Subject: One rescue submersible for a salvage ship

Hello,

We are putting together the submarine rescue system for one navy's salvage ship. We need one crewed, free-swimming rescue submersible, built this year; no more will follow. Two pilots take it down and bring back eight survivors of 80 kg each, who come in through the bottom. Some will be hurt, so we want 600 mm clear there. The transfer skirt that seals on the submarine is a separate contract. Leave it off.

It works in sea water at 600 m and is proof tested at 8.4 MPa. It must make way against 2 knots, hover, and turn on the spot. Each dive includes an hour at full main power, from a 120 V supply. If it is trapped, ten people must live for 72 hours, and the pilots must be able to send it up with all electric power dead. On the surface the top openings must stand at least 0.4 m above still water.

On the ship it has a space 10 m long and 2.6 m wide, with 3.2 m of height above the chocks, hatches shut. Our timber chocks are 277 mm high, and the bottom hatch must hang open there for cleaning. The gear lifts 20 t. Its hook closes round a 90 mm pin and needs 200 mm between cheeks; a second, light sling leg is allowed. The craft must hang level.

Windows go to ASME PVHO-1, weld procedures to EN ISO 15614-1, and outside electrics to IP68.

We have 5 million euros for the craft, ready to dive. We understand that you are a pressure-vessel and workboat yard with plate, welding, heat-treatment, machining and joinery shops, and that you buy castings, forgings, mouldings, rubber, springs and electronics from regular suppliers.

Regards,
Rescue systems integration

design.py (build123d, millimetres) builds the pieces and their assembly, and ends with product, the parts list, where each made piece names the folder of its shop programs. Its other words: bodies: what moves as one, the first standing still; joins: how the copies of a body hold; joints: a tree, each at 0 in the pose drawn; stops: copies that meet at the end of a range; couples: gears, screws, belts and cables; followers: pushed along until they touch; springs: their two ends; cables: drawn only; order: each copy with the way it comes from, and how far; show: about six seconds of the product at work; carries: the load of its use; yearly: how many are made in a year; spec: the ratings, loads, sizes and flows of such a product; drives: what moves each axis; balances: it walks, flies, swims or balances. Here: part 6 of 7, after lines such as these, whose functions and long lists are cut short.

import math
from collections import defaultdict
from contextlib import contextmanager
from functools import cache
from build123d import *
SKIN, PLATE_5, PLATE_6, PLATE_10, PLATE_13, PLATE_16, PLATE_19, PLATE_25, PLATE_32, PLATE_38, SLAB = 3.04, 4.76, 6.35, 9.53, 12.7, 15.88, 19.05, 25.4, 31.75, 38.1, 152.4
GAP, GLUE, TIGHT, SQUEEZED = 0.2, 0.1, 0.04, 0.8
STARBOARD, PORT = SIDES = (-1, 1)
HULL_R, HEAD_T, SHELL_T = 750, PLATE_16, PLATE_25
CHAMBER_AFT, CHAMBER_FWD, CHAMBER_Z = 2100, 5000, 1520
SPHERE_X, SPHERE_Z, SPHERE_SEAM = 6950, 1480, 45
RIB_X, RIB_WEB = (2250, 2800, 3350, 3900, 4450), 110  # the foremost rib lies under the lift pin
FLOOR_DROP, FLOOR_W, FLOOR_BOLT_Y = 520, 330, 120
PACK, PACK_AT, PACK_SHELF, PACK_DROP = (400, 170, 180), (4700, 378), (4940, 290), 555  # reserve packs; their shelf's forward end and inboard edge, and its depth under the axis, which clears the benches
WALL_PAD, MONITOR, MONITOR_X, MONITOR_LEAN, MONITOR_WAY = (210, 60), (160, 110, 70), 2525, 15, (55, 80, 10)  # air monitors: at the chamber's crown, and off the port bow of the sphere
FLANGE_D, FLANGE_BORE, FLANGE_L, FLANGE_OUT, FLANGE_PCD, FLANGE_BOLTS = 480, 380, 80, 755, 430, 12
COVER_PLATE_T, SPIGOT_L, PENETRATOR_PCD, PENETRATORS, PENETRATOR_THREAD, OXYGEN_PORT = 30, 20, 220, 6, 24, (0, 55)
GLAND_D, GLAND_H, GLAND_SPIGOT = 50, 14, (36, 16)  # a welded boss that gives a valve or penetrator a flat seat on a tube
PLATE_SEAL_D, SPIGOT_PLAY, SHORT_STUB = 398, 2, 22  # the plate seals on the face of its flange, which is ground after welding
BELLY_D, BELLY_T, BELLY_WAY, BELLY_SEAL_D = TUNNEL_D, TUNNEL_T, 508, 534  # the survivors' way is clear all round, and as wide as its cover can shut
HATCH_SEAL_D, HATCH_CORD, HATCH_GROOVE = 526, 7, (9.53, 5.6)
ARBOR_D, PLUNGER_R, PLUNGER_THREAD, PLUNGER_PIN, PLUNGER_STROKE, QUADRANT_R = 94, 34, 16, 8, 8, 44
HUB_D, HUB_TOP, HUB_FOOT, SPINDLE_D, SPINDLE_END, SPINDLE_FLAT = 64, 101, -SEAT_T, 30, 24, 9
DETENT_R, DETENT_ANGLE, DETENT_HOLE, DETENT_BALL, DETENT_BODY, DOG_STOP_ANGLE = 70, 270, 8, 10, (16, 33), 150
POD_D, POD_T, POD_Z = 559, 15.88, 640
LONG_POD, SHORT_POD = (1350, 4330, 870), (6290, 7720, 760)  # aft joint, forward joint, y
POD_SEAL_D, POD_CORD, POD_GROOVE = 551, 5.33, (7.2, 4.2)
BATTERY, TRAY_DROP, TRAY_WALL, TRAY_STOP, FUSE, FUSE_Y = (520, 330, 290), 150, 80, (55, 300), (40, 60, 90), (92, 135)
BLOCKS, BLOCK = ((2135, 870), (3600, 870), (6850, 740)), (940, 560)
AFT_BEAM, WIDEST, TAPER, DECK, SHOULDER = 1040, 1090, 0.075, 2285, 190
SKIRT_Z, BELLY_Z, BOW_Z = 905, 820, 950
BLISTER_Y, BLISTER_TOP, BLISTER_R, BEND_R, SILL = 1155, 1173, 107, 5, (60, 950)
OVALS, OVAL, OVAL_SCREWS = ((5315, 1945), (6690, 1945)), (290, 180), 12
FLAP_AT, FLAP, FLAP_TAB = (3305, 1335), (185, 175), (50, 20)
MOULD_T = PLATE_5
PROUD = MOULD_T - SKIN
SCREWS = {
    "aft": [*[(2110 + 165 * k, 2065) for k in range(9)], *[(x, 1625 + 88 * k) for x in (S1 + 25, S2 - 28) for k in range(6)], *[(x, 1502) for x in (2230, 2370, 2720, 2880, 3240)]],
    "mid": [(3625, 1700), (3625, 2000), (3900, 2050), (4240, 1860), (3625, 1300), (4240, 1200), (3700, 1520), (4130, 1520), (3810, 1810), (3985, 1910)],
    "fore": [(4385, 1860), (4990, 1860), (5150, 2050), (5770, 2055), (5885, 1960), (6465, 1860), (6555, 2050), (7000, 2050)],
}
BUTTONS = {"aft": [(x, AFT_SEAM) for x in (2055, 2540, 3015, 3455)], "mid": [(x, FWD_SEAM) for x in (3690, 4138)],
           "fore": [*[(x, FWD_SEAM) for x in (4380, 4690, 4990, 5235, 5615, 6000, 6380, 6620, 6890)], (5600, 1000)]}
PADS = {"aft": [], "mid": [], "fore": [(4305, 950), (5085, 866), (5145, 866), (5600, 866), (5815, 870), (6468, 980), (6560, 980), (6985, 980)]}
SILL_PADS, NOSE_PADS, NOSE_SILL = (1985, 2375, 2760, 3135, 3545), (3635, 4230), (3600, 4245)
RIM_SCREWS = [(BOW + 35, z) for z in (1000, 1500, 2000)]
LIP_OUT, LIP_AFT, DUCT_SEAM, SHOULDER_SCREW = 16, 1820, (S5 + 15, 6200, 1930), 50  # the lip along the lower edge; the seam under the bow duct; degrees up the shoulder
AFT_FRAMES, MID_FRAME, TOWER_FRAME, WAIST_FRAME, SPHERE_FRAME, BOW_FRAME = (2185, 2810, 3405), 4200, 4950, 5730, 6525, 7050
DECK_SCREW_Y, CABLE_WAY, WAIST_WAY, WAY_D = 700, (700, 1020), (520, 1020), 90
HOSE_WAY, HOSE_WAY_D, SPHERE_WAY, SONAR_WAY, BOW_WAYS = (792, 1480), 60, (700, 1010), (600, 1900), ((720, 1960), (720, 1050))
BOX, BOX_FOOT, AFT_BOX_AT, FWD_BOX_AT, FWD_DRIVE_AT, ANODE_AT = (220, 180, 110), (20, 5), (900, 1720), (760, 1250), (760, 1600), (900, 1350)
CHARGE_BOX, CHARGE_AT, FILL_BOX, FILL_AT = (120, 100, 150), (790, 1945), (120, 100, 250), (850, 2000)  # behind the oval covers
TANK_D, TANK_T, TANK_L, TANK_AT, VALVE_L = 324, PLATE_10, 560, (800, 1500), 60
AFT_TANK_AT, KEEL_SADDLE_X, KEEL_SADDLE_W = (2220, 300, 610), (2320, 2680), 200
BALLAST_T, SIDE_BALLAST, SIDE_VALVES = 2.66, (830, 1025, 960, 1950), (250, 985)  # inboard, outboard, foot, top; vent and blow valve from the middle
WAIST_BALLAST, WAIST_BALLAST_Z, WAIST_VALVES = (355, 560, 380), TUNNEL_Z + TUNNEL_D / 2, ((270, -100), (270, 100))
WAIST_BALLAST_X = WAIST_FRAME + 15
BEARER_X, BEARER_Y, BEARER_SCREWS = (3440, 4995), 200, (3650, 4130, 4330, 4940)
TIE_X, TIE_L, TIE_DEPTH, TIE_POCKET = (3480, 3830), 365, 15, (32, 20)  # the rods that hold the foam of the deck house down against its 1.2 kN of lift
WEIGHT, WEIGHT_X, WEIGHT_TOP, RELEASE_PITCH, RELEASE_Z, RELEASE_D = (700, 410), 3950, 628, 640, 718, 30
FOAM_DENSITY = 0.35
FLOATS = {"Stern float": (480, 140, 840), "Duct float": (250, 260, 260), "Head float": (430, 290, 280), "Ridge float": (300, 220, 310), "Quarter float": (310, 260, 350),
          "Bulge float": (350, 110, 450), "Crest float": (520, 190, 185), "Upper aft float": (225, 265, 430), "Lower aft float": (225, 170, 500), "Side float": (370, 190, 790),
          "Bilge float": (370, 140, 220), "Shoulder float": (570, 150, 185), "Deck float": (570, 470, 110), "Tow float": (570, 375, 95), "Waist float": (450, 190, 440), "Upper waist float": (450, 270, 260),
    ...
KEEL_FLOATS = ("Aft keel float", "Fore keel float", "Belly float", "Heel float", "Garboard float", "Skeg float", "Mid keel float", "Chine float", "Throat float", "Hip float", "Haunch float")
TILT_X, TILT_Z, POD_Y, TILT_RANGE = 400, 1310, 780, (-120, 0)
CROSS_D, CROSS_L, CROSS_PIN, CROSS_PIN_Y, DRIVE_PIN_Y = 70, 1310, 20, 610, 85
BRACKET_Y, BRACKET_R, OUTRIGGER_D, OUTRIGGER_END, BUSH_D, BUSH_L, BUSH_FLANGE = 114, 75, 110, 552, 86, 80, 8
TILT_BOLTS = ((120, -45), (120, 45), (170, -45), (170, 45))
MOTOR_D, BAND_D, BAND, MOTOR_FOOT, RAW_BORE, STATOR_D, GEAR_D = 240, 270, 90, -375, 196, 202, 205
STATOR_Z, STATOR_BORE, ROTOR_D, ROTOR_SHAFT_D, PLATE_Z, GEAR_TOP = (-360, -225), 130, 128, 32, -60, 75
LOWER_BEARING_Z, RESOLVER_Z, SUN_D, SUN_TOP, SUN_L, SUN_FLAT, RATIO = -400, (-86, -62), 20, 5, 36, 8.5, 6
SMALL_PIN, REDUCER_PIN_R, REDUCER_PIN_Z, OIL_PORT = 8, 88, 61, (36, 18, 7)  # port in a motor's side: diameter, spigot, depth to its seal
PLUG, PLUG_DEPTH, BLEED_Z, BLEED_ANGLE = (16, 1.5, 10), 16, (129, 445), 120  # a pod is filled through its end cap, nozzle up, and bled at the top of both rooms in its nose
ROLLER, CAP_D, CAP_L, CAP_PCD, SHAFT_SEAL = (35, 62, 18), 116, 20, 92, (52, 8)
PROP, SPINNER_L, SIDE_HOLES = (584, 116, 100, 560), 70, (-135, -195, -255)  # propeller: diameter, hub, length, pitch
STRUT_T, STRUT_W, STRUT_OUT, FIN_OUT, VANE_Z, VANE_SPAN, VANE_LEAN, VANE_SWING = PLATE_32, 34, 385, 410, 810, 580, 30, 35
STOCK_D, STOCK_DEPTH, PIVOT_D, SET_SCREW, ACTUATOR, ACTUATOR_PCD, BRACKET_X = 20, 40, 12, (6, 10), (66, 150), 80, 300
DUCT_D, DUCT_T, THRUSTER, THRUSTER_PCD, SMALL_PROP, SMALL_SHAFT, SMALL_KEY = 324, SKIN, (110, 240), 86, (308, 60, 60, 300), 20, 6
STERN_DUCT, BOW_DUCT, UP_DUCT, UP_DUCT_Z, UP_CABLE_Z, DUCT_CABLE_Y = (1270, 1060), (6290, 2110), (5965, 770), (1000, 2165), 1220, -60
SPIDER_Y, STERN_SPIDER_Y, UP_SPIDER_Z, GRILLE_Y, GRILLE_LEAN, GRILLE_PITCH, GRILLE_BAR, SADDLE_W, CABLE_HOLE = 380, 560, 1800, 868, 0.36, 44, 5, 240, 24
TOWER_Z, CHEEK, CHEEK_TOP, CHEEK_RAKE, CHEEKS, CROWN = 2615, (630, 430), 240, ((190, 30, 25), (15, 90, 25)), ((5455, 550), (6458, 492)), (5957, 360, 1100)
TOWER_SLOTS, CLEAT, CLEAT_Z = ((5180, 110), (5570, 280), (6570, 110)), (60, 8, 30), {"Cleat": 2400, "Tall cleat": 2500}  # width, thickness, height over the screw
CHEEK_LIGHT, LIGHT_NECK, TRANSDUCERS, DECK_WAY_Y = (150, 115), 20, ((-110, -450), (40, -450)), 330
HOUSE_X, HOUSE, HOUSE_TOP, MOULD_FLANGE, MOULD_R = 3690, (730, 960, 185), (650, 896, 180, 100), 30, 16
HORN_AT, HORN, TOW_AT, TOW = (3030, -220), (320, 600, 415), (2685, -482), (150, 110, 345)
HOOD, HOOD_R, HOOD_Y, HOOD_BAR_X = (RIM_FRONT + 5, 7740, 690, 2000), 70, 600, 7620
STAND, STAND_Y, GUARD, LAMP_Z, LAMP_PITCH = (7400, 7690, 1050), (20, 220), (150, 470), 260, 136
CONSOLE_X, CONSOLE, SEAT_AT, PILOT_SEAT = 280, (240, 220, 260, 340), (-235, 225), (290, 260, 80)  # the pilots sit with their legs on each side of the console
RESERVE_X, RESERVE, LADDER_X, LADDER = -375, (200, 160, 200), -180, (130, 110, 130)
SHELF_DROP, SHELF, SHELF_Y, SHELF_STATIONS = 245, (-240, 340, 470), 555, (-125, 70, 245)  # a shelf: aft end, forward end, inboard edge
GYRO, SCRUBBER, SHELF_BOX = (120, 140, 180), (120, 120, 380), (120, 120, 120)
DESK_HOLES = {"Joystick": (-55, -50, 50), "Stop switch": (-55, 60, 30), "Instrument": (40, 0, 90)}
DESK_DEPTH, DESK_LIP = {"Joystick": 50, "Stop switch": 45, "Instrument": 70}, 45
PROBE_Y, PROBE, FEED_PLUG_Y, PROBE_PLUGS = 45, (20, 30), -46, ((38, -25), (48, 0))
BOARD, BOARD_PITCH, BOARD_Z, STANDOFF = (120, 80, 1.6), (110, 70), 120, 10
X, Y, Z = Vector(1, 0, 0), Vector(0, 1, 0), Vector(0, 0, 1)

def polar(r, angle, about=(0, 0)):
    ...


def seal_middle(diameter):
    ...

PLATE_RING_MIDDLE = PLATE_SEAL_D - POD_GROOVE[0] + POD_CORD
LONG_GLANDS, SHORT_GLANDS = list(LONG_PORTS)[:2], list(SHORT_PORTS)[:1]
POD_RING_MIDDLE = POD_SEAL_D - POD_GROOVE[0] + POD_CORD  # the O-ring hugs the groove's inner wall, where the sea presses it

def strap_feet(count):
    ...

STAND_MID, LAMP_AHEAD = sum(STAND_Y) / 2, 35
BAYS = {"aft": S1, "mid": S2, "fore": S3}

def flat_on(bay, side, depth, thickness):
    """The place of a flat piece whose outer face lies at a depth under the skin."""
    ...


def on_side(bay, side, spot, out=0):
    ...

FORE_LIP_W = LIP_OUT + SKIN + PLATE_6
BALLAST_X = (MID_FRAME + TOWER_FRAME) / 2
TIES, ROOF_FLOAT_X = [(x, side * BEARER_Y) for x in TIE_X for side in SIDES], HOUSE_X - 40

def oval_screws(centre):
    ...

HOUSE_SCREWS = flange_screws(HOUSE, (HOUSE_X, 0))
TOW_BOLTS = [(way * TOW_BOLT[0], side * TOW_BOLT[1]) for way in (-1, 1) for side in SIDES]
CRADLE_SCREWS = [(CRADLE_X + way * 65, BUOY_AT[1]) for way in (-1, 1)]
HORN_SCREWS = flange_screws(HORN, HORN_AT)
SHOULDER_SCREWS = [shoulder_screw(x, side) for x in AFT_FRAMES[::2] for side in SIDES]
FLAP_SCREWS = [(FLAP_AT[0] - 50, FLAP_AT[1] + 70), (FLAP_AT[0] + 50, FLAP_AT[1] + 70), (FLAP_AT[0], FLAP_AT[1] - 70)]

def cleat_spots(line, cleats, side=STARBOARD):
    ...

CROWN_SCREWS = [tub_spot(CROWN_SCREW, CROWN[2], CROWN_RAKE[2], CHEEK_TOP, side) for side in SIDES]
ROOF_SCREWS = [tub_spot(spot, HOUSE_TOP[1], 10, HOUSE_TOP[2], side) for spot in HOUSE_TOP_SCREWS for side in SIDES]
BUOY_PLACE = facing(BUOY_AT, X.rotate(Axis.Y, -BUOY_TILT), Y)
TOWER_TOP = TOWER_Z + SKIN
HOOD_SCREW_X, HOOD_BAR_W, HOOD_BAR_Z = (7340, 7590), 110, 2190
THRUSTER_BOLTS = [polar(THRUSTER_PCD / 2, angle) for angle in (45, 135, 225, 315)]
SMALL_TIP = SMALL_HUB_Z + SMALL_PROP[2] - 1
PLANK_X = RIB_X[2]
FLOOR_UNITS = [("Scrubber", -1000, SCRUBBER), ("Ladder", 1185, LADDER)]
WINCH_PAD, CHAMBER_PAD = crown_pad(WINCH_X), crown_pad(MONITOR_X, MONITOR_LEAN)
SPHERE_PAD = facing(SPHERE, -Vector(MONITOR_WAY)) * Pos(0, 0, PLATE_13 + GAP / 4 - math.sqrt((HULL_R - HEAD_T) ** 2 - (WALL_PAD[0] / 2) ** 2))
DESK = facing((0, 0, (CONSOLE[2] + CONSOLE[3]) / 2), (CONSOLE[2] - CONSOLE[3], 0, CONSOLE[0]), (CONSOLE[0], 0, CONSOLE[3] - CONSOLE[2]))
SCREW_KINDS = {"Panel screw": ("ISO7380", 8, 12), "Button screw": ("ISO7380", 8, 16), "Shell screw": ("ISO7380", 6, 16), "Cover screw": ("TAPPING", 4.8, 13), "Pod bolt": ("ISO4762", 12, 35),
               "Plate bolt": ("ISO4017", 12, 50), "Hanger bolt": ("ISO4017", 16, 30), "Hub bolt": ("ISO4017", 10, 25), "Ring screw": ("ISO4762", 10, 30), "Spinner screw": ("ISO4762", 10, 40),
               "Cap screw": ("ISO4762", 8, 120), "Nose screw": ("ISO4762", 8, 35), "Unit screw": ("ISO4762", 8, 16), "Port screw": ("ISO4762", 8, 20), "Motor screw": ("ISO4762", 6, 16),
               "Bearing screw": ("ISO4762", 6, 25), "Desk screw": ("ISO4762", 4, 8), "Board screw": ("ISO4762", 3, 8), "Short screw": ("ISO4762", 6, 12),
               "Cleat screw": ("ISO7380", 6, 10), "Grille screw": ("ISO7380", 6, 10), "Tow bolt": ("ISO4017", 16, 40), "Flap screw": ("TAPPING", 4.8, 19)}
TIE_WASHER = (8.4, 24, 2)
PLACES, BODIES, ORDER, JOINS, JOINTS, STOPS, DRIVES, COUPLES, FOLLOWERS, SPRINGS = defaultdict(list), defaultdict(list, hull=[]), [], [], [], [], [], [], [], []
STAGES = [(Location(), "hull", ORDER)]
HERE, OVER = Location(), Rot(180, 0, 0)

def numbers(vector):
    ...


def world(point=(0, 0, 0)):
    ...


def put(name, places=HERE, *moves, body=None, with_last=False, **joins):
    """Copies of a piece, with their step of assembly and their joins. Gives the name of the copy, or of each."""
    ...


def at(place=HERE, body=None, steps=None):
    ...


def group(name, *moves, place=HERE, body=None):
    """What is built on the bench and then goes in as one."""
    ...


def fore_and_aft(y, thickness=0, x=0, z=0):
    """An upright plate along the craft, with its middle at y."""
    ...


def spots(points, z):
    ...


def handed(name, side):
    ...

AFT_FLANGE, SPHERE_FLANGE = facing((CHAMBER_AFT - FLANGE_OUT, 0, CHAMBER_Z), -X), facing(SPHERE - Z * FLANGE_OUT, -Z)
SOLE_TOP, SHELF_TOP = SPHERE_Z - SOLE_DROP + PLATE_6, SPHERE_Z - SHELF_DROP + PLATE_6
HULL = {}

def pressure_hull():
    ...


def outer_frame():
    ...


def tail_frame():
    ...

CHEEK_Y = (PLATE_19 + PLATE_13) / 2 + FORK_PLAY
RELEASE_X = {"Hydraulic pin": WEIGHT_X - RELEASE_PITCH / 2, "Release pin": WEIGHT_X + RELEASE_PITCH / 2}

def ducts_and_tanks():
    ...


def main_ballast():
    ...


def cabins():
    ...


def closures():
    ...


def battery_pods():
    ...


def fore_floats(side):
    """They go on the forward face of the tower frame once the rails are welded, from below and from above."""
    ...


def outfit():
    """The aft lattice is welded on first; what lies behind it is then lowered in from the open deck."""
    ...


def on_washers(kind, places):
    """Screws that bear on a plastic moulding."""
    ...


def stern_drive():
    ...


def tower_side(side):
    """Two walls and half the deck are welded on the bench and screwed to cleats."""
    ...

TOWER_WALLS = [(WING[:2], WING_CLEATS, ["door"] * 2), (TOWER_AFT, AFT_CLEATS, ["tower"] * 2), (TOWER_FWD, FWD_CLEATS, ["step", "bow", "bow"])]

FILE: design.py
def cleated_panel(panel, side):
    """The tower's cleats are welded to an upper panel on the bench, away from the foam."""
    name, way = f"{'Upper' if side == STARBOARD else 'Port'} {panel} panel", Y * side * 1200
    cleats = [(spot, kind) for line, stations, panels in TOWER_WALLS for spot, kind, under in zip(cleat_spots(line, stations, side), stations.values(), panels) if under == panel]
    with group(name.lower(), way):
        sheet = put(name)
        for spot, kind in cleats:
            out = (spot * Pos(0, 0, 1)).position - spot.position
            put(kind, Plane(spot.position - out * SKIN + Z * (DECK - CLEAT_Z[kind]), x_dir=Z.cross(out), z_dir=Z).location, 200, weld=sheet)


def fairing():
    for side in SIDES:
        out = Y * side * 400
        aft_frames, fore_frames = [HULL[x, side] for x in AFT_FRAMES], [HULL[x, side] for x in (TOWER_FRAME, WAIST_FRAME, SPHERE_FRAME, BOW_FRAME)]
        put("Mid lattice", flat_on("mid", side, SKIN, PLATE_6), out, weld=HULL[MID_FRAME, side])
        rails = put("Fore lattice", flat_on("fore", side, SKIN, PLATE_6), out, weld=fore_frames)
        rail = put("Sill", flat_on("aft", side, AFT_BEAM - BLISTER_Y + SKIN, PLATE_6), out, weld=aft_frames)
        lip = put("Aft lip", Pos(0, 0, SKIRT_Z - GAP / 2 - PLATE_6 / 2) * Rot(180 * (side == STARBOARD), 0, 0), out, weld=rail)
        put("Nose sill", flat_on("nose", side, SKIN, PLATE_6), out, weld=lip)
        put("Fore lip", flat_on("fore", side, -LIP_OUT, FORE_LIP_W), Y * side * 10, Z * 10, out, weld=rails)
        fore_floats(side)
        put(handed("Bow rim", side), HERE, Y * side * 30, X * 20, out * 3)
        on_washers("Button", [on_side("fore", side, spot, PROUD) for spot in RIM_SCREWS])
        lower_mid = put("Lower mid panel", flat_on("mid", side, 0, SKIN), Z * 100, out)
        for name, bay in (("Name panel", "aft"), ("Quarter panel", "mid"), *[(f"Lower {panel} panel", "fore") for panel in ("door", "tower", "step", "bow")]):
            put(name, flat_on(bay, side, 0, SKIN), out)
        put(handed("Blister panel", side), HERE, out)
        put(handed("Blister nose", side), HERE, out, weld=lower_mid)
        put(f"{'Upper' if side == STARBOARD else 'Port'} mid panel", HERE, out * 3)
        for panel in ("door", "tower", "step", "bow"):
            cleated_panel(panel, side)
        on_sill = {"aft": [on_side("aft", side, (x, SILL[1]), BLISTER_Y - AFT_BEAM) for x in SILL_PADS], "mid": [on_side("nose", side, (x, SILL[1])) for x in NOSE_PADS], "fore": []}
        for bay in BAYS:
            put("Panel screw", [on_side(bay, side, spot) for spot in SCREWS[bay]], 60)
            for name, places in (("Turn button", [on_side(bay, side, spot) for spot in BUTTONS[bay]]), ("Clamp pad", [*[on_side(bay, side, spot) for spot in PADS[bay]], *on_sill[bay]])):
                put(name, places, 60)
                put("Button screw", [place * Pos(0, 0, PLATE_5) for place in places], 60)
        for centre in OVALS:
            put("Oval cover", flat_on("fore", side, -PLATE_5, PLATE_5) * Pos(*centre), out)
            put("Cover screw", [on_side("fore", side, spot, PLATE_5) for spot in oval_screws(centre)], 60)
        put("Flap", flat_on("aft", side, -PLATE_5, PLATE_5) * Pos(*FLAP_AT), out)
        tabs = [on_side("aft", side, spot, PLATE_5) * Rot(0, 0, 90 * (spot[1] < FLAP_AT[1])) for spot in FLAP_SCREWS]
        put("Flap tab", tabs, 60)
        put("Flap screw", [tab * Pos(0, 0, PLATE_5) for tab in tabs], 60)
    put("Aft deck", HERE, 400)
    put("Panel screw", [Pos(x, side * y, DECK) for stations, y in ((AFT_FRAMES, DECK_SCREW_Y), (BEARER_SCREWS, BEARER_Y)) for x in stations for side in SIDES], 60)
    put("Panel screw", SHOULDER_SCREWS, 60)
    put("Bow hood", Pos(HOOD[0], 0, HOOD[3]), 400)
    on_washers("Button", [Pos(x, side * HOOD_Y, DECK) for x in HOOD_SCREW_X for side in SIDES])


def deck_fittings():
    decks = [tower_side(side) for side in SIDES]
    with at(Pos(CROWN[0], 0, TOWER_TOP + GLUE)):
        crown = put("Tower crown", HERE, Y * -1500, glue=decks)
        put("Transducer", spots(TRANSDUCERS, CHEEK_TOP), 200, glue=crown)
        put("Cover screw", CROWN_SCREWS, 30)
    put("Buoy cradle", HERE, 100)
    put("Cover screw", spots(CRADLE_SCREWS, DECK + 4), 20, Y * -900)
    put("Marker buoy", BUOY_PLACE, 500, clamp="Buoy cradle-1")
    with at(Pos(*TOW_AT, DECK)):
        with group("tow bracket", 400):
            foot = put("Tow foot")
            web = put("Tow web", fore_and_aft(0, PLATE_13), Z * 100, weld=foot)
            leg = put("Tow bracket", HERE, Z * 400, weld=[foot, web])
            put("Tow stay", HERE, X * 100, weld=[foot, web, leg])
        put("Tow bolt", spots(TOW_BOLTS, PLATE_19), 400)
    filled = {}
    for name, block, spot, height in (("Red housing", "Horn float", HORN_AT, HORN[2]), ("Deck house", "House float", (HOUSE_X, 0), HOUSE[2])):
        with group(name.lower(), 500, place=Pos(*spot, DECK)):
            filled[name] = put(name)
            put(block, Pos(0, 0, height - MOULD_T - GLUE - FLOATS[block][2] / 2), -500, glue=filled[name])
    house = filled["Deck house"]
    put("Cover screw", spots([*HORN_SCREWS, *HOUSE_SCREWS], DECK + MOULD_T), 500)
    roof, height = DECK + HOUSE[2] + GLUE, FLOATS["Roof float"][2]
    put("Roof float", Pos(ROOF_FLOAT_X, 0, roof + height / 2), 300, glue=house)
    put("Tie rod", spots(TIES, DECK - SKIN - TIE_DEPTH + TIE_L), TIE_L + 20)
    put("Tie washer", spots(TIES, roof + height - TIE_POCKET[1]), 60)
    put("Tie nut", spots(TIES, roof + height - TIE_POCKET[1] + TIE_WASHER[2]), 60)
    with at(Pos(HOUSE_X, 0, roof)):
        put("House top", HERE, 300, glue=house)
        put("Cover screw", ROOF_SCREWS, 30)


def keel_blocks():
    for side in SIDES:
        for k, (x, y) in enumerate(BLOCKS):
            put("Keel block", Pos(x, side * y, 0), Y * side * 900, rests=f"{'Long' if k < 2 else 'Short'} skid-{1 + (side == PORT)}")


for stage in (pressure_hull, outer_frame, cabins, closures, tail_frame, main_ballast, ducts_and_tanks, outfit, stern_drive, battery_pods, fairing, deck_fittings, keel_blocks):
    stage()


# ---------------------------------------------------------------- materials and bought parts

ALLOY_STEEL, STEEL = "alloy steel 42CrMo4", "structural steel S355"
STAINLESS, SHEET_ALLOY, BAR_ALLOY = "stainless steel 316", "aluminium 5052-H32", "aluminium 6061-T6"
YELLOW, ORANGE, BLACK, GREY, BROWN = "#e6c212 paint", "#d24f26 paint", "#24252a paint", "#454b56 paint", "#7c5040 paint"
MADE = {
    (ALLOY_STEEL, BLACK): "Penetrator plate",  # bolted on, and never welded
    (STEEL, BLACK): """Head crown, Head keel, Sphere crown, Sphere keel, Port head crown, Port head keel, Port sphere crown, Port sphere keel, Shell plate, Belly plate, Rib, Aft head,
        Hull flange, Tunnel, Tower trunk, Pilot trunk, Belly trunk, Viewport trunk, Viewport ring, Window seat, Port seat, Hatch seat, Belly seat, Hatch cover, Belly cover, Cover ring,
        Window retainer, Tower flare, Port retainer, Lift lug, Lift pin, Bridle eye, Sole clip, Cabin sole, Side shelf, Hinge lug, Stop bar, Hinge arm, Cross bar, Wall pad, Pack shelf,
        Aft frame, Mid frame, Tower frame, Waist frame, Sphere frame, Frame foot, Hood bracket, Hood bar, Deck bearer, Tow sole, Tow keel, Upper former, Lower former, Cone former,
        Tail girder, Tail bulkhead, Tilt bracket, Outrigger, Outrigger yoke, Release cheek, Aft lattice, Mid lattice, Fore lattice, Sill, Nose sill, Stern duct, Bow duct, Upright duct, Duct hanger, Saddle, Motor spider, Grille,
        Grille ring, Gland boss, Tray stop, Tank shell, Tank end, Keel saddle, Ballast shell, Ballast wall, Ballast baffle, Waist ballast, Ballast end, Drop weight, Weight eye,
        Long skid, Short skid, Long tray, Short tray, Long strap, Short strap, Tray bearer, Pod stiffener, Fore strut, Aft strut, Actuator bracket""",
    (STEEL, YELLOW): """Bow frame, Long pod tube, Short pod tube, Pod ring, Cap ring, Pod cap, Deep cap, Cap handle, Hanger web, Hanger tab, Hanger boss, Lamp stand, Lamp pad, Stand end, Lamp guard, Guard cheek, Nozzle shell,
        Nozzle liner, Nozzle lip, Nozzle fin, Tow bracket, Tow stay, Tow web, Tow foot, Aft lip, Fore lip""",
    (STEEL, GREY): "Motor housing, Trunnion, Nose",
    (SHEET_ALLOY, YELLOW): """Name panel, Quarter panel, Lower mid panel, Lower door panel, Lower tower panel, Lower step panel, Lower bow panel, Upper mid panel, Upper door panel,
        Upper tower panel, Upper step panel, Upper bow panel, Port mid panel, Port door panel, Port tower panel, Port step panel, Port bow panel, Aft deck, Blister panel,
        Port blister panel, Blister nose, Port blister nose, Oval cover, Flap, Flap tab, Turn button, Clamp pad, Tower aft wall, Tower fore wall, Port tower aft wall, Port tower fore wall,
        Tower wing, Tower deck, Tower web, Tail belly, Tail flank, Port tail belly, Port tail flank""",
    (SHEET_ALLOY, GREY): "Floor plank, Bench, Console, Console back",
    (BAR_ALLOY, YELLOW): "Cleat, Tall cleat",
    (BAR_ALLOY, BROWN): "End cap",
    (BAR_ALLOY, "aluminium"): "Bearing plate",
    ("ASA", "#e6c212 plastic"): """Upper tail shell, Port upper tail shell, Bow rim, Port bow rim, Bow hood, Aft cheek, Fore cheek, Tower crown, Deck house,
        House top""",
    ("PA12", YELLOW): "Tail ledge, Port tail ledge",
    ("ASA", "#d24f26 plastic"): "Upper cone, Lower cone",
    ("ASA", "#c4202c plastic"): "Red housing",
    ("aluminium A356", ORANGE): "Vane",
    (STAINLESS, "stainless steel"): "Hinge pin, End washer, Spindle washer, Hatch hub, Dog spider, Dog rib, Detent plate, Wheel spacer, Handwheel, Latch post, Latch, Cross shaft, Propeller shaft, Bearing cap, Spinner",
    ("stainless spring steel 301", "stainless steel"): "Hatch spring",
    ("steel C45", "steel"): "Rotor shaft",
    ("phosphor bronze", "bronze"): "Propeller, Tilt bush, Vane bush, Spindle",
    ("phosphor bronze", BLACK): "Thruster propeller",
    ("acrylic", "clear"): "Window, Port window",
    ("rubber NBR", "black rubber"): "Window gasket, Port gasket",
    ("acetal (POM)", "black plastic"): "Spring arbor",
    ("FR4", "green plastic"): "Alarm board",
}


def thread(male, d, pitch, start, end):
    return {"male": male, "d": d, "pitch": pitch, "from": list(start), "to": list(end)}


def unit(bought, finish, grams, **more):
    return {"bought": bought, "finish": finish, "grams": grams, **more}


def o_ring(middle, cord=3.53, stretch=1.02, shore=70):
    """It is drawn as fitted; on a spigot it is bought smaller by its stretch."""
    return {"bought": f"NBR O-ring {(middle - cord) / stretch:.0f} x {cord}, {shore} Shore A", "material": "rubber NBR", "finish": "black rubber", "grams": round(1.25e-3 * math.pi ** 2 * middle * cord ** 2 / 4, 1)}


MAIN_MOTOR = "frameless brushless motor 120 V 7.5 kW, 24 N m at 3000 rpm"
REDUCER = "planetary reducer kit 6:1, 250 N m"
TILT_MOTOR = "oil-filled worm gear motor 120 V 600 W with hollow shaft, angle encoder and two limit switches, 1500 N m"
VANE_MOTOR = "oil-filled rotary actuator 24 V 60 W with angle feedback, 80 N m"
PLUNGER = "spring index plunger M16 with 8 mm pin, stainless"
BALL_PLUNGER = "spring ball plunger M16 with 10 mm ball and thread lock, 65 to 125 N, stainless"
HAND_WINCH = "hand winch 150 kg with load brake and 4 mm wire, stainless"
THRUSTER_MOTOR = "oil-filled thruster motor 120 V 2.2 kW, 20 N m at 1000 rpm"
BOUGHT = {
    **{name: {"bought": f"{standard} {'M' * (standard != 'TAPPING')}{d}x{length}", "finish": YELLOW if name in ("Panel screw", "Shell screw", "Cleat screw", "Cover screw", "Flap screw") else "stainless steel"}
       for name, (standard, d, length) in SCREW_KINDS.items()},
    **{name: unit(f"grooved pin ISO 8740 {d} x {length}, stainless", "stainless steel", round(6.2e-3 * d ** 2 * length))
       for name, d, length in (("Cross pin", CROSS_PIN, 100), ("Vane pin", SMALL_PIN, 30), ("Reducer pin", SMALL_PIN, 30))},
    "Set screw": {"bought": "ISO4026 M{}x{}".format(*SET_SCREW), "finish": "stainless steel"},
    "Pivot pin": unit(f"parallel pin with puller thread ISO 8735 {PIVOT_D} m6 x 100, stainless", "stainless steel", 86),
    "Plunger body": unit(PLUNGER, "stainless steel", 50, threads=[thread(True, PLUNGER_THREAD, 2, (0, 0, 0), (0, 0, -15))]), "Plunger pin": unit(PLUNGER, "stainless steel", 40),
    "Bearing spring": unit("wave spring for bearing 6205, clinging in its bore, 150 N, 4 free and 2 fitted", "steel", 4), "Bearing shim": unit("shim ring DIN 988 50 x 62 x 0.5", "steel", 4),
    "Shell washer": {"bought": "ISO7089 M6", "finish": YELLOW}, "Button washer": {"bought": "ISO7089 M8", "finish": "stainless steel"},
    "Detent body": unit(BALL_PLUNGER, "stainless steel", 35, threads=[thread(True, DETENT_BODY[0], 2, (0, 0, DETENT_BODY[1]), (0, 0, 0))]), "Detent ball": unit(BALL_PLUNGER, "stainless steel", 4),
    "Latch spring": unit("stainless wave spring 26 x 36, 300 N, 3 free and 1.5 fitted", "stainless steel", 3),
    "Winch": unit(HAND_WINCH, "stainless steel", 4000), "Winch crank": unit(HAND_WINCH, "stainless steel", 500),
    "Oil plug": unit("taper plug DIN 906 M16 x 1.5, stainless", "stainless steel", 13, threads=[thread(True, *PLUG[:2], (0, 0, 0), (0, 0, -PLUG[2]))]),
    "Tie rod": {"bought": f"ROD M8x{TIE_L}", "finish": "stainless steel"}, "Tie nut": {"bought": "ISO7040 M8", "finish": "stainless steel"},
    "Tie washer": unit("large washer ISO 7093 M8, stainless", "stainless steel", 6), "Standoff": {"bought": f"STANDOFF M3x{STANDOFF}", "finish": "stainless steel"},
    "Rotor bearing inner": {"bought": "BEARING 6205"}, "Rotor bearing outer": {"bought": "BEARING 6205"},
    "Hatch seal": o_ring(HATCH_SEAL_D, HATCH_CORD, 1, 50), "Belly seal": o_ring(BELLY_SEAL_D, HATCH_CORD, 1, 50),
    "Plate seal": o_ring(PLATE_RING_MIDDLE, POD_CORD, 1.01), "Spindle seal": o_ring(seal_middle(SPINDLE_D - 0.05)),
    "Pod seal": o_ring(POD_RING_MIDDLE, POD_CORD, 1.01), "Port seal": o_ring(seal_middle(OIL_PORT[0])),
    "Cap seal": o_ring(seal_middle(STATOR_D)), "Nose seal": o_ring(seal_middle(GEAR_D)), "Bearing seal": o_ring(seal_middle(ROLLER[1])),
    "Shaft seal": unit("radial shaft seal 35 x 52 x 8", "black rubber", 15, material="rubber NBR"),
    "Roller cone": unit("tapered roller bearing 32007", "steel", 140), "Roller cup": unit("tapered roller bearing 32007", "steel", 85),
    "Key": unit("parallel key DIN 6885 A 8 x 7 x 40", "stainless steel", 17),
    "Stator": unit(MAIN_MOTOR, "copper", 16000), "Rotor": unit(MAIN_MOTOR, "steel", 11000),
    "Resolver stator": unit("frameless resolver size 21, 7 V", "copper", 150), "Resolver rotor": unit("frameless resolver size 21, 7 V", "steel", 60),
    "Reducer ring": unit(REDUCER, "steel", 13000), "Reducer sun": unit(REDUCER, "steel", 230), "Reducer carrier": unit(REDUCER, "steel", 9000),
    "Tilt motor": unit(TILT_MOTOR, BLACK, 42000, threads=[thread(False, 10, 1.5, (x, -BRACKET_Y, z), (x, 22 - BRACKET_Y, z)) for x, z in TILT_BOLTS]),
    "Tilt output": unit(TILT_MOTOR, "stainless steel", 5500),
    "Vane actuator": unit(VANE_MOTOR, "stainless steel", 2900), "Actuator shaft": unit(VANE_MOTOR, "stainless steel", 130),
    "Thruster motor": unit(THRUSTER_MOTOR, BLACK, 11000, threads=[thread(False, 6, 1, (*spot, 0), (*spot, -14)) for spot in THRUSTER_BOLTS]),
    "Thruster shaft": unit(THRUSTER_MOTOR, "stainless steel", 350, threads=[thread(False, 10, 1.5, (0, 0, SMALL_TIP), (0, 0, SMALL_TIP - 26))]),
    "Compensator": unit("oil compensator 0.7 l, 0.5 bar", "stainless steel", 2400),
    "Terminal box": unit("oil-filled terminal box 120 V 150 A", BLACK, 900),
    "Junction box": unit("oil-filled junction box with fuses and converter 48 to 24 V, 20 A", BLACK, 7000),
    "Power pack": unit("reversible sea-water trim pump unit with sea strainer, 120 V 1.1 kW, 70 bar", BLACK, 16000),
    **{name: unit(f"{bought}, M24 with face seal", "stainless steel", grams, threads=[thread(True, PENETRATOR_THREAD, 3, (0, 0, 0), (0, 0, -stub))]) for name, bought, grams, stub in (
        ("Penetrator", "twelve-way hull penetrator, 600 m, 40 A", 520, 28), ("Power penetrator", "single-pole hull penetrator, 600 m, 250 A", 600, 28),
        ("Tank valve", "solenoid valve 24 V 18 W, 100 bar", 600, 28), ("Safety valve", "safety valve 70 bar", 450, 28), ("Oil gland", "hydraulic hull gland with flow fuse, 200 bar", 380, 28),
        ("Oxygen valve", "oxygen hand stop valve with regulator and long spindle, 200 bar", 900, SHORT_STUB), ("Oxygen gland", "oxygen hull gland with non-return valve, 200 bar", 500, SHORT_STUB),
        ("Depth gauge", "pressure transducer 24 V, 70 bar", 380, 28), ("Relief valve", "housing relief valve 0.3 bar, 600 m", 330, 28), ("Purge valve", "nitrogen purge coupling, 600 m", 280, 28),
        ("Cover valve", "equalising and 0.3 bar relief valve, worked by hand from either side, 600 m", 380, 28))},
    "Battery fuse": unit("fuse 250 A 250 V DC, 20 kA, in gas-tight holder", "black plastic", 450), "Hotel fuse": unit("fuse 30 A 80 V DC in gas-tight holder", "black plastic", 200),
    "Gas catalyst": unit("palladium hydrogen recombiner, 30 l/h", "stainless steel", 200),
    "Bottle liner": unit("rubber bush 192 x 180", "black rubber", 55, material="rubber NBR"),

    "Cable bush": unit("rubber bush 90 x 84", "black rubber", 22, material="rubber NBR"), "Hose bush": unit("rubber bush 60 x 54", "black rubber", 15, material="rubber NBR"),
    "Equalising valve": unit("equalising valve DN 15, 100 bar", "stainless steel", 2000),
    "Release pin": unit("electric release pin 24 V 30 W, 30 mm, 50 kN", "stainless steel", 3200), "Hydraulic pin": unit("hydraulic release pin 200 bar, 30 mm, 50 kN", "stainless steel", 3200),
    "Battery": unit("sealed lead-acid traction battery 24 V 175 Ah", "black plastic", 110000),
    "Air bottle": unit("steel gas cylinder 30 l, 300 bar, air, with valve, filling port and 80 bar regulator", BLACK, 58000), "Oxygen bottle": unit("steel gas cylinder 30 l, 200 bar, oxygen, with valve and filling port", "white paint", 46000),
    "Bottle clamp": unit("rubber-lined band clamp 180 x 30", "stainless steel", 500),
    **{name: unit("syntactic foam block {} x {} x {}, 350 kg/m3, 1000 m".format(*size), BLACK if name in ("Side float", "Tunnel float", *KEEL_FLOATS) else "white plastic", round(FOAM_DENSITY * math.prod(size) / 1000))
       for name, size in FLOATS.items()},  # those behind the vents and steps and under the keel are painted
    "Grommet": unit("cable grommet 24 x 12", "black rubber", 6, material="rubber NBR"), "Bilge probe": unit("conductive leak probe", "black plastic", 30),
    "Anode": unit("zinc anode 1.4 kg", "zinc", 1400),
    "Lamp": unit("deep-sea floodlight 120 V 250 W", BLACK, 3800), "Side light": unit("navigation light 24 V 10 W, 600 m", "stainless steel", 250),
    "Transducer": unit("underwater telephone transducer 24 V 10 W", BLACK, 300),
    "Sonar": unit("scanning sonar 24 V 30 W, 600 m", BLACK, 7000),
    "Marker buoy": unit("syntactic foam marker buoy with 800 m of line on a reel inside, 600 m", ORANGE, 8000), "Buoy cradle": unit("buoy cradle with band clamp and hydraulic release", GREY, 2500),
    "Contactor box": unit("oil-filled contactor box 120 V 250 A with fuses, insulation monitor and valve drivers", BLACK, 9000),
    "Chopper rack": unit("pressure-proof motor drive unit 120 V, 150 A, 50 A and 2 x 15 A, with bus input", BLACK, 10000),
    "Thruster drive": unit("pressure-proof motor drive unit 120 V, 2 x 50 A, with bus input", BLACK, 8000),
    "Charging box": unit("oil-filled box with charging sockets 120 V 40 A and 48 V 25 A and hand isolator", BLACK, 3000),
    "Filling box": unit("filling station with stop valves and gauges, air 300 bar and oxygen 200 bar", "stainless steel", 3000),
    "Emergency battery": unit("sealed emergency battery 24 V 24 Ah with charger, supply diodes and fuses", GREY, 17000),
    "Reserve pack": unit("alkaline reserve battery 24 V 96 Ah with fuse and changeover relay", GREY, 23000),
    "Air monitor": unit("cabin air monitor 24 V 1 W for oxygen, CO2 and pressure, with display and alarm", GREY, 900),
    "Ballast panel": unit("ballast keypad 24 V with guarded release switch", GREY, 1500), "Hand pump": unit("hydraulic hand pump 200 bar with tank and two-way selector", GREY, 4500),
    "Telephone": unit("underwater telephone set 24 V 15 W", GREY, 2000), "Sonar screen": unit("sonar display 24 V 15 W", GREY, 2000),
    "Ladder": unit("wire ladder 2 m with hooks, in its case", GREY, 1500), "Absorbent": unit("sealed tin with 5 kg of lithium hydroxide in scrubber refills", "white paint", 6200),
    "Gyrocompass": unit("gyrocompass 24 V 40 W", GREY, 7000), "Scrubber": unit("CO2 scrubber with fan 24 V 20 W, supply diodes and oxygen flow meter", GREY, 6000),
    "Joystick": unit("three-axis joystick 24 V with bus output", "black plastic", 350), "Stop switch": unit("emergency stop switch 24 V 6 A", "red plastic", 90),
    "Instrument": unit("depth, heading and thrust angle display 24 V 5 W", "black plastic", 600),
    "Bench cushion": unit("seat cushion 500 x 250 x 50", "#2c3c5c plastic", 600, material="foam"), "Pilot seat": unit("seat cushion 290 x 260 x 80", "#2c3c5c plastic", 700, material="foam"),
    "Keel block": unit("timber keel block", "walnut", 100000, material="oak", prop=True),
    "Rib pad": unit("foam edge strip 33 x 40 with 13 mm slot, 430 long", "#2c3c5c plastic", 45, material="foam"),
}


def folder(name):
    return name.lower().replace(" ", "_")


PIECES = {name: {"folder": folder(name), "material": material, "finish": finish} for (material, finish), names in MADE.items() for name in map(str.strip, names.split(","))} | BOUGHT


def copies(name, piece):
    return [place * piece for place in PLACES[name]]


# ---------------------------------------------------------------- cables and hoses

CABLES = []


def cable(diameter, *corners, finish="black rubber"):
    """Straight runs between corners, with bends of four diameters; a corner may name the body that it lies on."""
    bodies = [corner[3] if len(corner) > 3 else STAGES[-1][1] for corner in corners]
    points = [Vector(world(corner[:3])) for corner in corners]
    ways = [(b - a).normalized() for a, b in zip(points, points[1:])]
    stations = [(bodies[0], points[0], ways[0])]
    for body, point, into, out in zip(bodies[1:], points[1:], ways, ways[1:]):
        back = 4 * diameter * math.tan(math.radians(into.get_angle(out)) / 2)
        stations += [(body, point - into * back, into), (body, point + out * back, out)]
    stations.append((bodies[-1], points[-1], ways[-1]))
    CABLES.append({"d": diameter, "finish": finish, "through": [[body, numbers(point), numbers(way)] for body, point, way in stations]})


AFT_PLATE_X, BOX_LOW, FWD_BOX_FACE = CHAMBER_AFT - FLANGE_OUT, AFT_BOX_AT[1] - BOX[0] / 2 + 5, SPHERE_FRAME - PLATE_13 / 2 - BOX[2]
PLUG_Z, GLAND_Z = SPHERE_Z - FLANGE_OUT - COVER_PLATE_T - 50, POD_Z + POD_D / 2 + GLAND_H + 50
CHAMBER_SCRUBBER_X = PLANK_X + FLOOR_UNITS[0][1] - 52
VALVE_X, VALVE_Z = 2 * WAIST_FRAME - UP_DUCT[0] - TANK_D / 2 - GLAND_H, [TANK_AT[1] + way * (TANK_L / 2 - 40) for way in (-1, 1)]


def plug(angle, side=PORT):
    x, y = polar(PENETRATOR_PCD / 2, angle)
    return SPHERE_X + x, side * y


def battery_cables(pod, glands, count, diameter, side):
    """A long pod has a penetrator for each pole, and a short pod one for both."""
    reach, z = BATTERY[0] / 2 - 50, POD_Z - TRAY_DROP + SKIN + BATTERY[2] + 7
    middles = [(pod[0] + pod[1]) / 2 + (k - (count - 1) / 2) * BATTERY[0] for k in range(count)]
    minus, plus, apart = glands[0], glands[-1], 4.5 * (len(glands) == 1)
    with at(Pos(0, side * pod[2], 0)):
        for a, b in zip(middles, middles[1:]):
            cable(diameter, (a + reach + 10, 95, z + 3), (b - reach - 10, 95, z + 3))
        first, last, fuse_x = middles[0] - reach, middles[-1] + reach, sum(pod[:2]) / 2 + strap_feet(count)[1]
        fuse_z = POD_Z - TRAY_DROP + SKIN + PLATE_16 + FUSE[2] - 2
        cable(diameter, (first, 85, z + 3), (first, -apart, z + 30), (minus, -apart, z + 50), (minus, -apart, GLAND_Z - 78))
        cable(diameter, (last + 8, 100, z + 6), (fuse_x, FUSE_Y[0] + 15, z + 12), (fuse_x, FUSE_Y[0] + 15, fuse_z))
        cable(diameter, (fuse_x, FUSE_Y[0] - 15, fuse_z), (fuse_x, FUSE_Y[0] - 15, z + 40), (last - 80, apart, z + 50), (plus, apart, z + 50), (plus, apart, GLAND_Z - 78))


def run(side, diameter, *corners, finish="black rubber"):
    """A cable on one side, with its y measured outboard."""
    cable(diameter, *[(x, side * y, z, *body) for x, y, z, *body in corners], finish=finish)


def lane(y, z):
    """From the tower frame forward through the waist frame, at an offset from the middle of their holes."""
    return (5060, CABLE_WAY[0] + y, CABLE_WAY[1] + z), (5600, WAIST_WAY[0] + y, WAIST_WAY[1] + z), (5830, WAIST_WAY[0] + y, WAIST_WAY[1] + z)


RACK_X, PUMP_X, CONTACTOR_X = (x + 70 for x in AFT_FRAMES)
VENT_X, BLOW_X, SIDE_VALVE_Z = BALLAST_X - SIDE_VALVES[0], BALLAST_X + SIDE_VALVES[0], SIDE_BALLAST[3] + GLAND_H + 40
WAIST_VALVE = WAIST_BALLAST_X + WAIST_VALVES[1][0], WAIST_VALVES[1][1], WAIST_BALLAST_Z + WAIST_BALLAST[2] + GLAND_H + 36
AFT_VALVE = AFT_TANK_AT[0] + TANK_L - 40, AFT_TANK_AT[1], AFT_TANK_AT[2] - TANK_D / 2 - GLAND_H - 40
PIN_END_Y, OVER_BALLAST = CHEEK_Y + PLATE_13 / 2 + 150, SIDE_BALLAST[3] + 10


def traction_cables(side):
    """From the long pod through its contactor box to the drives, and on to the motors; none enters the hull."""
    (way_y, way_z), rack, box = CABLE_WAY, RACK_X, CONTACTOR_X
    for x, y in zip(LONG_GLANDS, (870, 930)):
        run(side, 16, (x, LONG_POD[2], GLAND_Z), (x, LONG_POD[2], 1090), (3570, y, 1240), (box + 25, y, 1400), (box + 25, y, BOX_LOW))
    run(side, 22, (box - 10, 880, BOX_LOW), (box - 10, 880, 1300), (box + 70, way_y, way_z + 20), (rack + 200, way_y, way_z + 20), (rack, 880, 1300), (rack, 880, BOX_LOW))
    run(side, 18, (box - 10, 830, BOX_LOW), (box - 10, 830, 1330), (box + 260, way_y - 20, way_z - 10), *lane(-20, -10), (6200, 520, 1010), (6280, 810, 1540), (FWD_BOX_FACE, 810, 1540))
    run(side, 12, (FWD_BOX_FACE, 700, 1680), (6330, 700, 1680), (6330, SONAR_WAY[0], SONAR_WAY[1] - 10), (6600, SONAR_WAY[0], SONAR_WAY[1] - 10), (6600, CHARGE_AT[0] - CHARGE_BOX[1] / 2, 1930))
    run(side, 12, (rack + 35, 920, BOX_LOW), (rack + 35, 920, 1250), (rack + 90, way_y + 22, way_z - 10), (PUMP_X + 110, way_y + 22, way_z - 10), (PUMP_X, 942, 1300), (PUMP_X, 942, BOX_LOW + 5))
    # The pods' cables cross to the tilting side close to its axis, and are drawn at their longest
    terminal = (TILT_X - MOTOR_D / 2 - 44, POD_Y, TILT_Z + SIDE_HOLES[1])
    run(side, 24, (rack, 830, BOX_LOW), (rack, 830, 1300), (rack + 70, way_y - 16, way_z - 12), (1950, way_y - 16, way_z - 12), (1500, 620, 1340), (800, 300, 1340), (535, 300, 1340),
        (450, 390, 1205), (439, 490, 1207), (331, 610, 1224, "stern drive"), (120, 640, 960, "stern drive"), (100, *terminal[1:], "stern drive"), (*terminal, "stern drive"))
    run(side, 10, (rack + 35, 830, BOX_LOW), (rack + 35, 830, 1300), (rack + 90, way_y + 18, way_z + 14), (1950, way_y + 18, way_z + 14), (1500, 640, 1318), (800, 320, 1326), (550, 320, 1326),
        (475, 430, 1240), (428, 500, 1235), (350, 590, 1248, "stern drive"), (150, 660, 1040, "stern drive"), (160, POD_Y - 20, terminal[2] + 30, "stern drive"),
        (terminal[0], POD_Y - 20, terminal[2] + 30, "stern drive"))
    run(side, 12, (FWD_BOX_FACE, UP_DUCT[1], 1580), (6310, UP_DUCT[1], 1580), (6310, UP_DUCT[1], UP_CABLE_Z), (*UP_DUCT, UP_CABLE_Z), (*UP_DUCT, UP_SPIDER_Z - THRUSTER[1]))
    aft_lane = [(rack, 920, BOX_LOW), (rack, 920, 1250), (rack + 30, way_y + 20, way_z - 12), (1950, way_y + 20, way_z - 12)]
    if side == STARBOARD:
        run(side, 12, *aft_lane, (1500, 660, 1340), (1100, 15, TILT_Z), (TILT_X + 480, 15, TILT_Z))
        x, z = BOW_DUCT
        run(side, 12, (FWD_BOX_FACE, 730, 1640), (6260, 730, 1640), (6260, 500, 1860), (x, -DUCT_CABLE_Y, 1870), (x, -DUCT_CABLE_Y, z), (x, SPIDER_Y - THRUSTER[1], z))
    else:
        x, z = STERN_DUCT
        run(side, 12, *aft_lane, (1600, 500, 900), (1480, 100, 850), (x, DUCT_CABLE_Y, 830), (x, DUCT_CABLE_Y, z), (x, THRUSTER[1] - STERN_SPIDER_Y, z))
    lamp_y, lamp_z = SHORT_POD[2] + STAND_MID, STAND[2] + 6
    run(side, 8, (6460, 700, FWD_BOX_AT[1] - BOX[0] / 2 + 5), (6460, 700, 1010), (6700, 700, 1010), (6950, 720, 1050), (7290, 720, 1050), (7340, lamp_y, lamp_z), (7480, lamp_y, lamp_z),
        (sum(STAND[:2]) / 2 + LAMP_AHEAD - 13, lamp_y, lamp_z + 30))


def hotel_cables(side):
    """From the short pod through its junction box into the sphere; the same looms take the control bus and the stop loop to the drives."""
    (way_y, way_z), (hose_y, hose_z), rack, box, face = CABLE_WAY, HOSE_WAY, RACK_X, CONTACTOR_X, AFT_FRAMES[2] + PLATE_13 / 2 + BOX[2]
    run(side, 16, (*SHORT_GLANDS, SHORT_POD[2], GLAND_Z), (*SHORT_GLANDS, SHORT_POD[2], FWD_BOX_AT[1] - BOX[0] / 2 + 5))
    run(side, 14, (*plug(60), PLUG_Z), (*plug(60), 490), (6600, 300, 490), (6230, 400, 1000), (6230, 700, 1180), (FWD_BOX_FACE, 700, 1180))
    run(side, 12, (6460, 810, FWD_BOX_AT[1] + BOX[0] / 2 - 5), (6460, 810, FWD_DRIVE_AT[1] - BOX[0] / 2 + 5))
    run(side, 12, (FWD_BOX_FACE, 730, 1165), (6270, 730, 1165), (6170, 555, 1040), *lane(-12, 16)[::-1], (box + 225, way_y - 12, way_z + 16), (box - 15, 920, 1480), (box - 15, 920, BOX_LOW))
    run(side, 10, (box, 965, BOX_LOW), (box, 965, 1280), (box + 40, way_y - 22, way_z - 10), (rack + 130, way_y - 22, way_z - 10), (rack + 35, 960, 1300), (rack + 35, 960, BOX_LOW))
    for k, (x, y, z) in enumerate(((VENT_X, hose_y - 13, hose_z + 17), (BLOW_X, hose_y - 15, hose_z + 6))):
        start = 860 - 10 * k, 1670 - 20 * k
        run(side, 8, (face, *start), (face + 60, *start), (3680, y, z), (x - 65, y, z), (x - 65, hose_y, OVER_BALLAST), (x - 65, 940, OVER_BALLAST),
            (x - 60, SIDE_VALVES[1], SIDE_VALVE_Z), (x - 17, SIDE_VALVES[1], SIDE_VALVE_Z))
    run(side, 8, (face, 840, 1630), (face + 60, 840, 1630), (3680, hose_y - 15, hose_z - 6), (5040, hose_y - 15, hose_z - 6), (5150, TANK_AT[0], VALVE_Z[0]), (VALVE_X - VALVE_L + 2, TANK_AT[0], VALVE_Z[0]))
    x, y, z = WAIST_VALVE
    run(side, 8, (FWD_BOX_FACE, 710, 1345), (6230, 710, 1345), (6140, 450, 1700), (6060, 330, 1950), (6060, 310, z), (x + 9, y + 14, z))
    x, y, z = AFT_VALVE
    run(side, 8, (PUMP_X + 30, 858, BOX_LOW + 16), (PUMP_X + 45, 858, 1400), (2925, 640, 1080), (2925, 500, 880), (2925, 480, z - 30), (x, y + 20, z - 60), (x, y, z - 18))
    for k, (x, y) in enumerate(CHEEKS):
        up = (CROWN[0] + 20 * k - 10, DECK_WAY_Y + 10)
        x, z = x + CHEEK_LIGHT[0], TOWER_TOP + CHEEK_LIGHT[1]
        run(side, 7, (FWD_BOX_FACE, 690, 1300 + 20 * k), (6200, 690, 1300 + 20 * k), (6200, 480, 1500 + 20 * k), (*up, 1900), (*up, 2450), (x + 60 - 120 * k, up[1], 2450), (x, y, 2560), (x, y, z - 2), (x, y + CHEEK[1] / 2 - 32, z - 2))
    socket = (PENETRATOR_PCD / 2, CHAMBER_Z)
    run(side, 10, (rack, 955, BOX_LOW), (rack, 955, 1300), (rack + 40, way_y - 4, way_z + 24), (1950, way_y - 4, way_z + 24), (1500, 570, 1370), (1150, 300, CHAMBER_Z), (1150, *socket),
        (AFT_PLATE_X - COVER_PLATE_T - 50, *socket))
    run(side, 8, (AFT_PLATE_X - 2, *socket), (1700, *socket), (2150, 12, 1250), (CHAMBER_SCRUBBER_X + 2, 12, 1250))
    if side == STARBOARD:
        for k, (x, y) in enumerate(TRANSDUCERS):
            up = (CROWN[0] + 20 * k - 10, DECK_WAY_Y - 10)
            run(side, 7, (FWD_BOX_FACE, 690, 1240 + 20 * k), (6170, 690, 1240 + 20 * k), (6170, 450, 1440 + 20 * k), (*up, 1900), (*up, 2680), (CROWN[0] + x, -y, 2760), (CROWN[0] + x, -y, TOWER_TOP + CHEEK_TOP - 20))
        x = RELEASE_X["Release pin"]
        run(side, 8, (*plug(180), PLUG_Z), (*plug(180), 560), (6650, 50, 560), (6250, 225, 700), *lane(20, -10)[::-1], (x + 140, way_y + 20, way_z - 10), (x + 100, 500, 820), (x, 330, RELEASE_Z), (x, PIN_END_Y, RELEASE_Z))
    else:
        run(side, 8, (FWD_BOX_FACE, 730, 1340), (6340, 730, 1340), (6370, SONAR_WAY[0] + 8, SONAR_WAY[1] + 10), (6680, SONAR_WAY[0] + 8, SONAR_WAY[1] + 10), (6950, 720, 1960), (7120, 720, 1960), (7300, 650, 1960),
            (7420, 400, 2090), (7480, 0, 2090), (HOOD_BAR_X - 55, 0, 2090))


def reserve_cables():
    """The port pack feeds the chamber. The starboard pack and the chamber's two bilge probes, in parallel, reach the sphere by a loom of their own, outside the hull."""
    way, foot, (y, z) = CHAMBER_Z - FLOOR_DROP - 110, CHAMBER_Z - HULL_R + SHELL_T + PROBE[0], polar(PENETRATOR_PCD / 2, -60, (0, CHAMBER_Z))
    x, outlet = PACK_AT[0] - 40, CHAMBER_Z - PACK_DROP + 80
    from_pack = (x, PACK_AT[1] - PACK[1] / 2, outlet), (x, 220, outlet), (x, 220, way), (RIB_X[-1] + 130, 15, way)
    run(PORT, 8, *from_pack, (2050, 15, way), (2050, 15, 1150), (CHAMBER_SCRUBBER_X + 2, 15, 1150))
    run(STARBOARD, 8, *from_pack, (2100, 15, way), (1600, y + 4, z - 100), (1500, y + 4, z), (AFT_PLATE_X - 2, y + 4, z))
    run(STARBOARD, 4, (RIB_X[-1] + PLATE_13 / 2 + PROBE[1] - 2, 0, foot), (RIB_X[-1] + 90, 0, foot), (RIB_X[-1] + 90, 0, way), (2100, 0, way), (1600, y - 5, z - 100), (1500, y - 5, z), (AFT_PLATE_X - 2, y - 5, z))
    run(STARBOARD, 4, (RIB_X[0] - PLATE_13 / 2 - PROBE[1] + 2, 0, foot), (2100, 0, foot), (1600, y - 5, z - 107), (1500, y - 5, z - 7), (AFT_PLATE_X - 2, y - 5, z - 7))
    (way_y, way_z), (plug_x, _) = CABLE_WAY, plug(180)
    run(STARBOARD, 12, (AFT_PLATE_X - COVER_PLATE_T - 50, y, z), (1180, y, z), (1180, 260, 1490), (1500, 590, 1390), (1930, way_y, way_z - 28), *lane(0, -28), (6250, 200, 680), (6650, 25, 540),
        (plug_x + 11, 0, 540), (plug_x + 11, 0, PLUG_Z))
    inlet = (CHAMBER_PAD * Pos(5 - MONITOR[0] / 2, 40, MONITOR[2] / 2)).position
    cable(5, (CHAMBER_SCRUBBER_X + 52, 52, 1350), (2370, 300, 1420), (2370, 640, 1640), (2370, 520, 1990), (2370, inlet.Y, inlet.Z), tuple(inlet))


def pod_cables(side):
    """Motor, resolver and vane actuator hang on the pod's terminal box."""
    z, inboard, spigot_x = SIDE_HOLES[1], -side, OIL_PORT[1] - MOTOR_D / 2
    with at(Pos(TILT_X, side * POD_Y, TILT_Z), "stern drive"):
        for y in (-9, 0, 9):
            cable(8, (spigot_x, y, z - 2), (-74, y, STATOR_Z[1] - 1))
        cable(4, (spigot_x, 0, z + 9), (-24, 6, z + 9), (-23, 4, RESOLVER_Z[0]))
        cable(7, *[(x, inboard * y, z) for x, y, z in ((-150, 32, z), (-150, 135, -140), (150, 135, -140), (165, 22, -100), (165, 22, 150), (372, 22, 400), (385, 16, 730), (385, 0, VANE_Z - 27))])


def cabin_cables():
    """Both hotel feeds and the reserve feed end at the emergency battery, which passes them on, or stands in for them."""
    floor, face, shelf = SPHERE_Z - FLANGE_OUT + 2 - SOLE_TOP, RESERVE_X + RESERVE[0] / 2 - 5, SHELF_TOP - SOLE_TOP + 40
    wall_x, half = CONSOLE_X - CONSOLE[0] / 2, SHELF_BOX[0] / 2 - 5
    board, beside_desk = wall_x + STANDOFF + BOARD[2], CONSOLE[1] / 2 + 12
    with at(Pos(SPHERE_X, 0, SOLE_TOP)):
        for angle, diameter, y in ((60, 12, 25), (-60, 12, -20), (180, 8, 0)):
            port = polar(PENETRATOR_PCD / 2, angle)
            cable(diameter, (*port, floor - 4), (*port, -170), (port[0] / 2, y, -60), (port[0] / 2, y, 165), (face, y, 165))
        cable(10, (face, -50, 150), (-100, -50, 150), (60, -beside_desk, BOARD_Z), (wall_x + 90, -beside_desk, BOARD_Z), (wall_x + 90, FEED_PLUG_Y, BOARD_Z), (board, FEED_PLUG_Y, BOARD_Z))
        aft, middle, fwd = SHELF_STATIONS
        for side in SIDES:
            run(side, 10, (RESERVE_X - 30, RESERVE[1] / 2, 150), (-420, 250, 200), (-330, 480, shelf), (-240, SHELF_Y, shelf), (aft - half, SHELF_Y, shelf))
        for side, x, lower in ((PORT, middle, 14), (PORT, fwd, 28), (STARBOARD, fwd, 14)):  # ballast panel, telephone and sonar screen have a fuse and a cable each
            run(side, 8, (RESERVE_X - 30, RESERVE[1] / 2, 150 - lower), (-420, 250, 200 - lower), (-330, 452, shelf - lower), (x, 452, shelf - lower), (x, SHELF_Y - SHELF_BOX[1] / 2, shelf - lower))
        inlet = (SPHERE_PAD * Pos(0, 0, MONITOR[2] / 2)).position - Vector(SPHERE_X, 0, SOLE_TOP) - Z * (MONITOR[1] / 2)
        cable(5, (RESERVE_X - 30, RESERVE[1] / 2, 108), (-420, 250, 158), (-330, 438, shelf - 42), (inlet.X, 438, shelf - 42), (inlet.X, inlet.Y - 10, inlet.Z - 120), tuple(inlet))
        socket, far_socket = ((y, BOARD_Z + z) for y, z in PROBE_PLUGS)
        cable(4, (board, *far_socket), (wall_x + 55, *far_socket), (wall_x + 55, beside_desk, far_socket[1]), (100, beside_desk, 80), (-20, 45, 45), (-20, 45, -60), (-PENETRATOR_PCD / 2, 7, -150),
              (-PENETRATOR_PCD / 2, 7, floor - 4))
        cable(4, (board, *socket), (wall_x + 55, *socket), (wall_x + 55, beside_desk, socket[1]), (100, beside_desk, 60), (0, PROBE_Y + 15, 30), (0, PROBE_Y, floor + SPIGOT_L + PROBE[1] - 4))
        for k, (name, (u, v, _)) in enumerate(DESK_HOLES.items()):
            tail, lower = (X * CONSOLE_X + (DESK * Pos(u, v, -DESK_DEPTH[name] - more)).position for more in (0, 30))
            cable(5, tuple(tail), tuple(lower), (board + 50, 20 * k - 20, BOARD_Z + 25), (board, 20 * k - 20, BOARD_Z + 25))
            bus = [(wall_x + 110, -beside_desk, BOARD_Z + 25), (60, -beside_desk, BOARD_Z + 25), (-100, -65, 175), (face, -65, 175)]
            gauge = [(CONSOLE_X, beside_desk, 70), (110, beside_desk, 40), (70, 0, 30), (70, 0, -60), (PENETRATOR_PCD / 2, 0, -140), (PENETRATOR_PCD / 2, 0, floor + SPIGOT_L + 48)]
            if signal := {"Joystick": bus, "Instrument": gauge}.get(name):
                cable(5, tuple(tail - Y * 10), tuple(lower - Y * 10), *signal)


def hose(side, diameter, *corners):
    run(side, diameter, *corners, finish="stainless steel")


AFT_OXYGEN, SPHERE_OXYGEN = ((flange * Pos(*OXYGEN_PORT)).position for flange in (AFT_FLANGE, SPHERE_FLANGE))
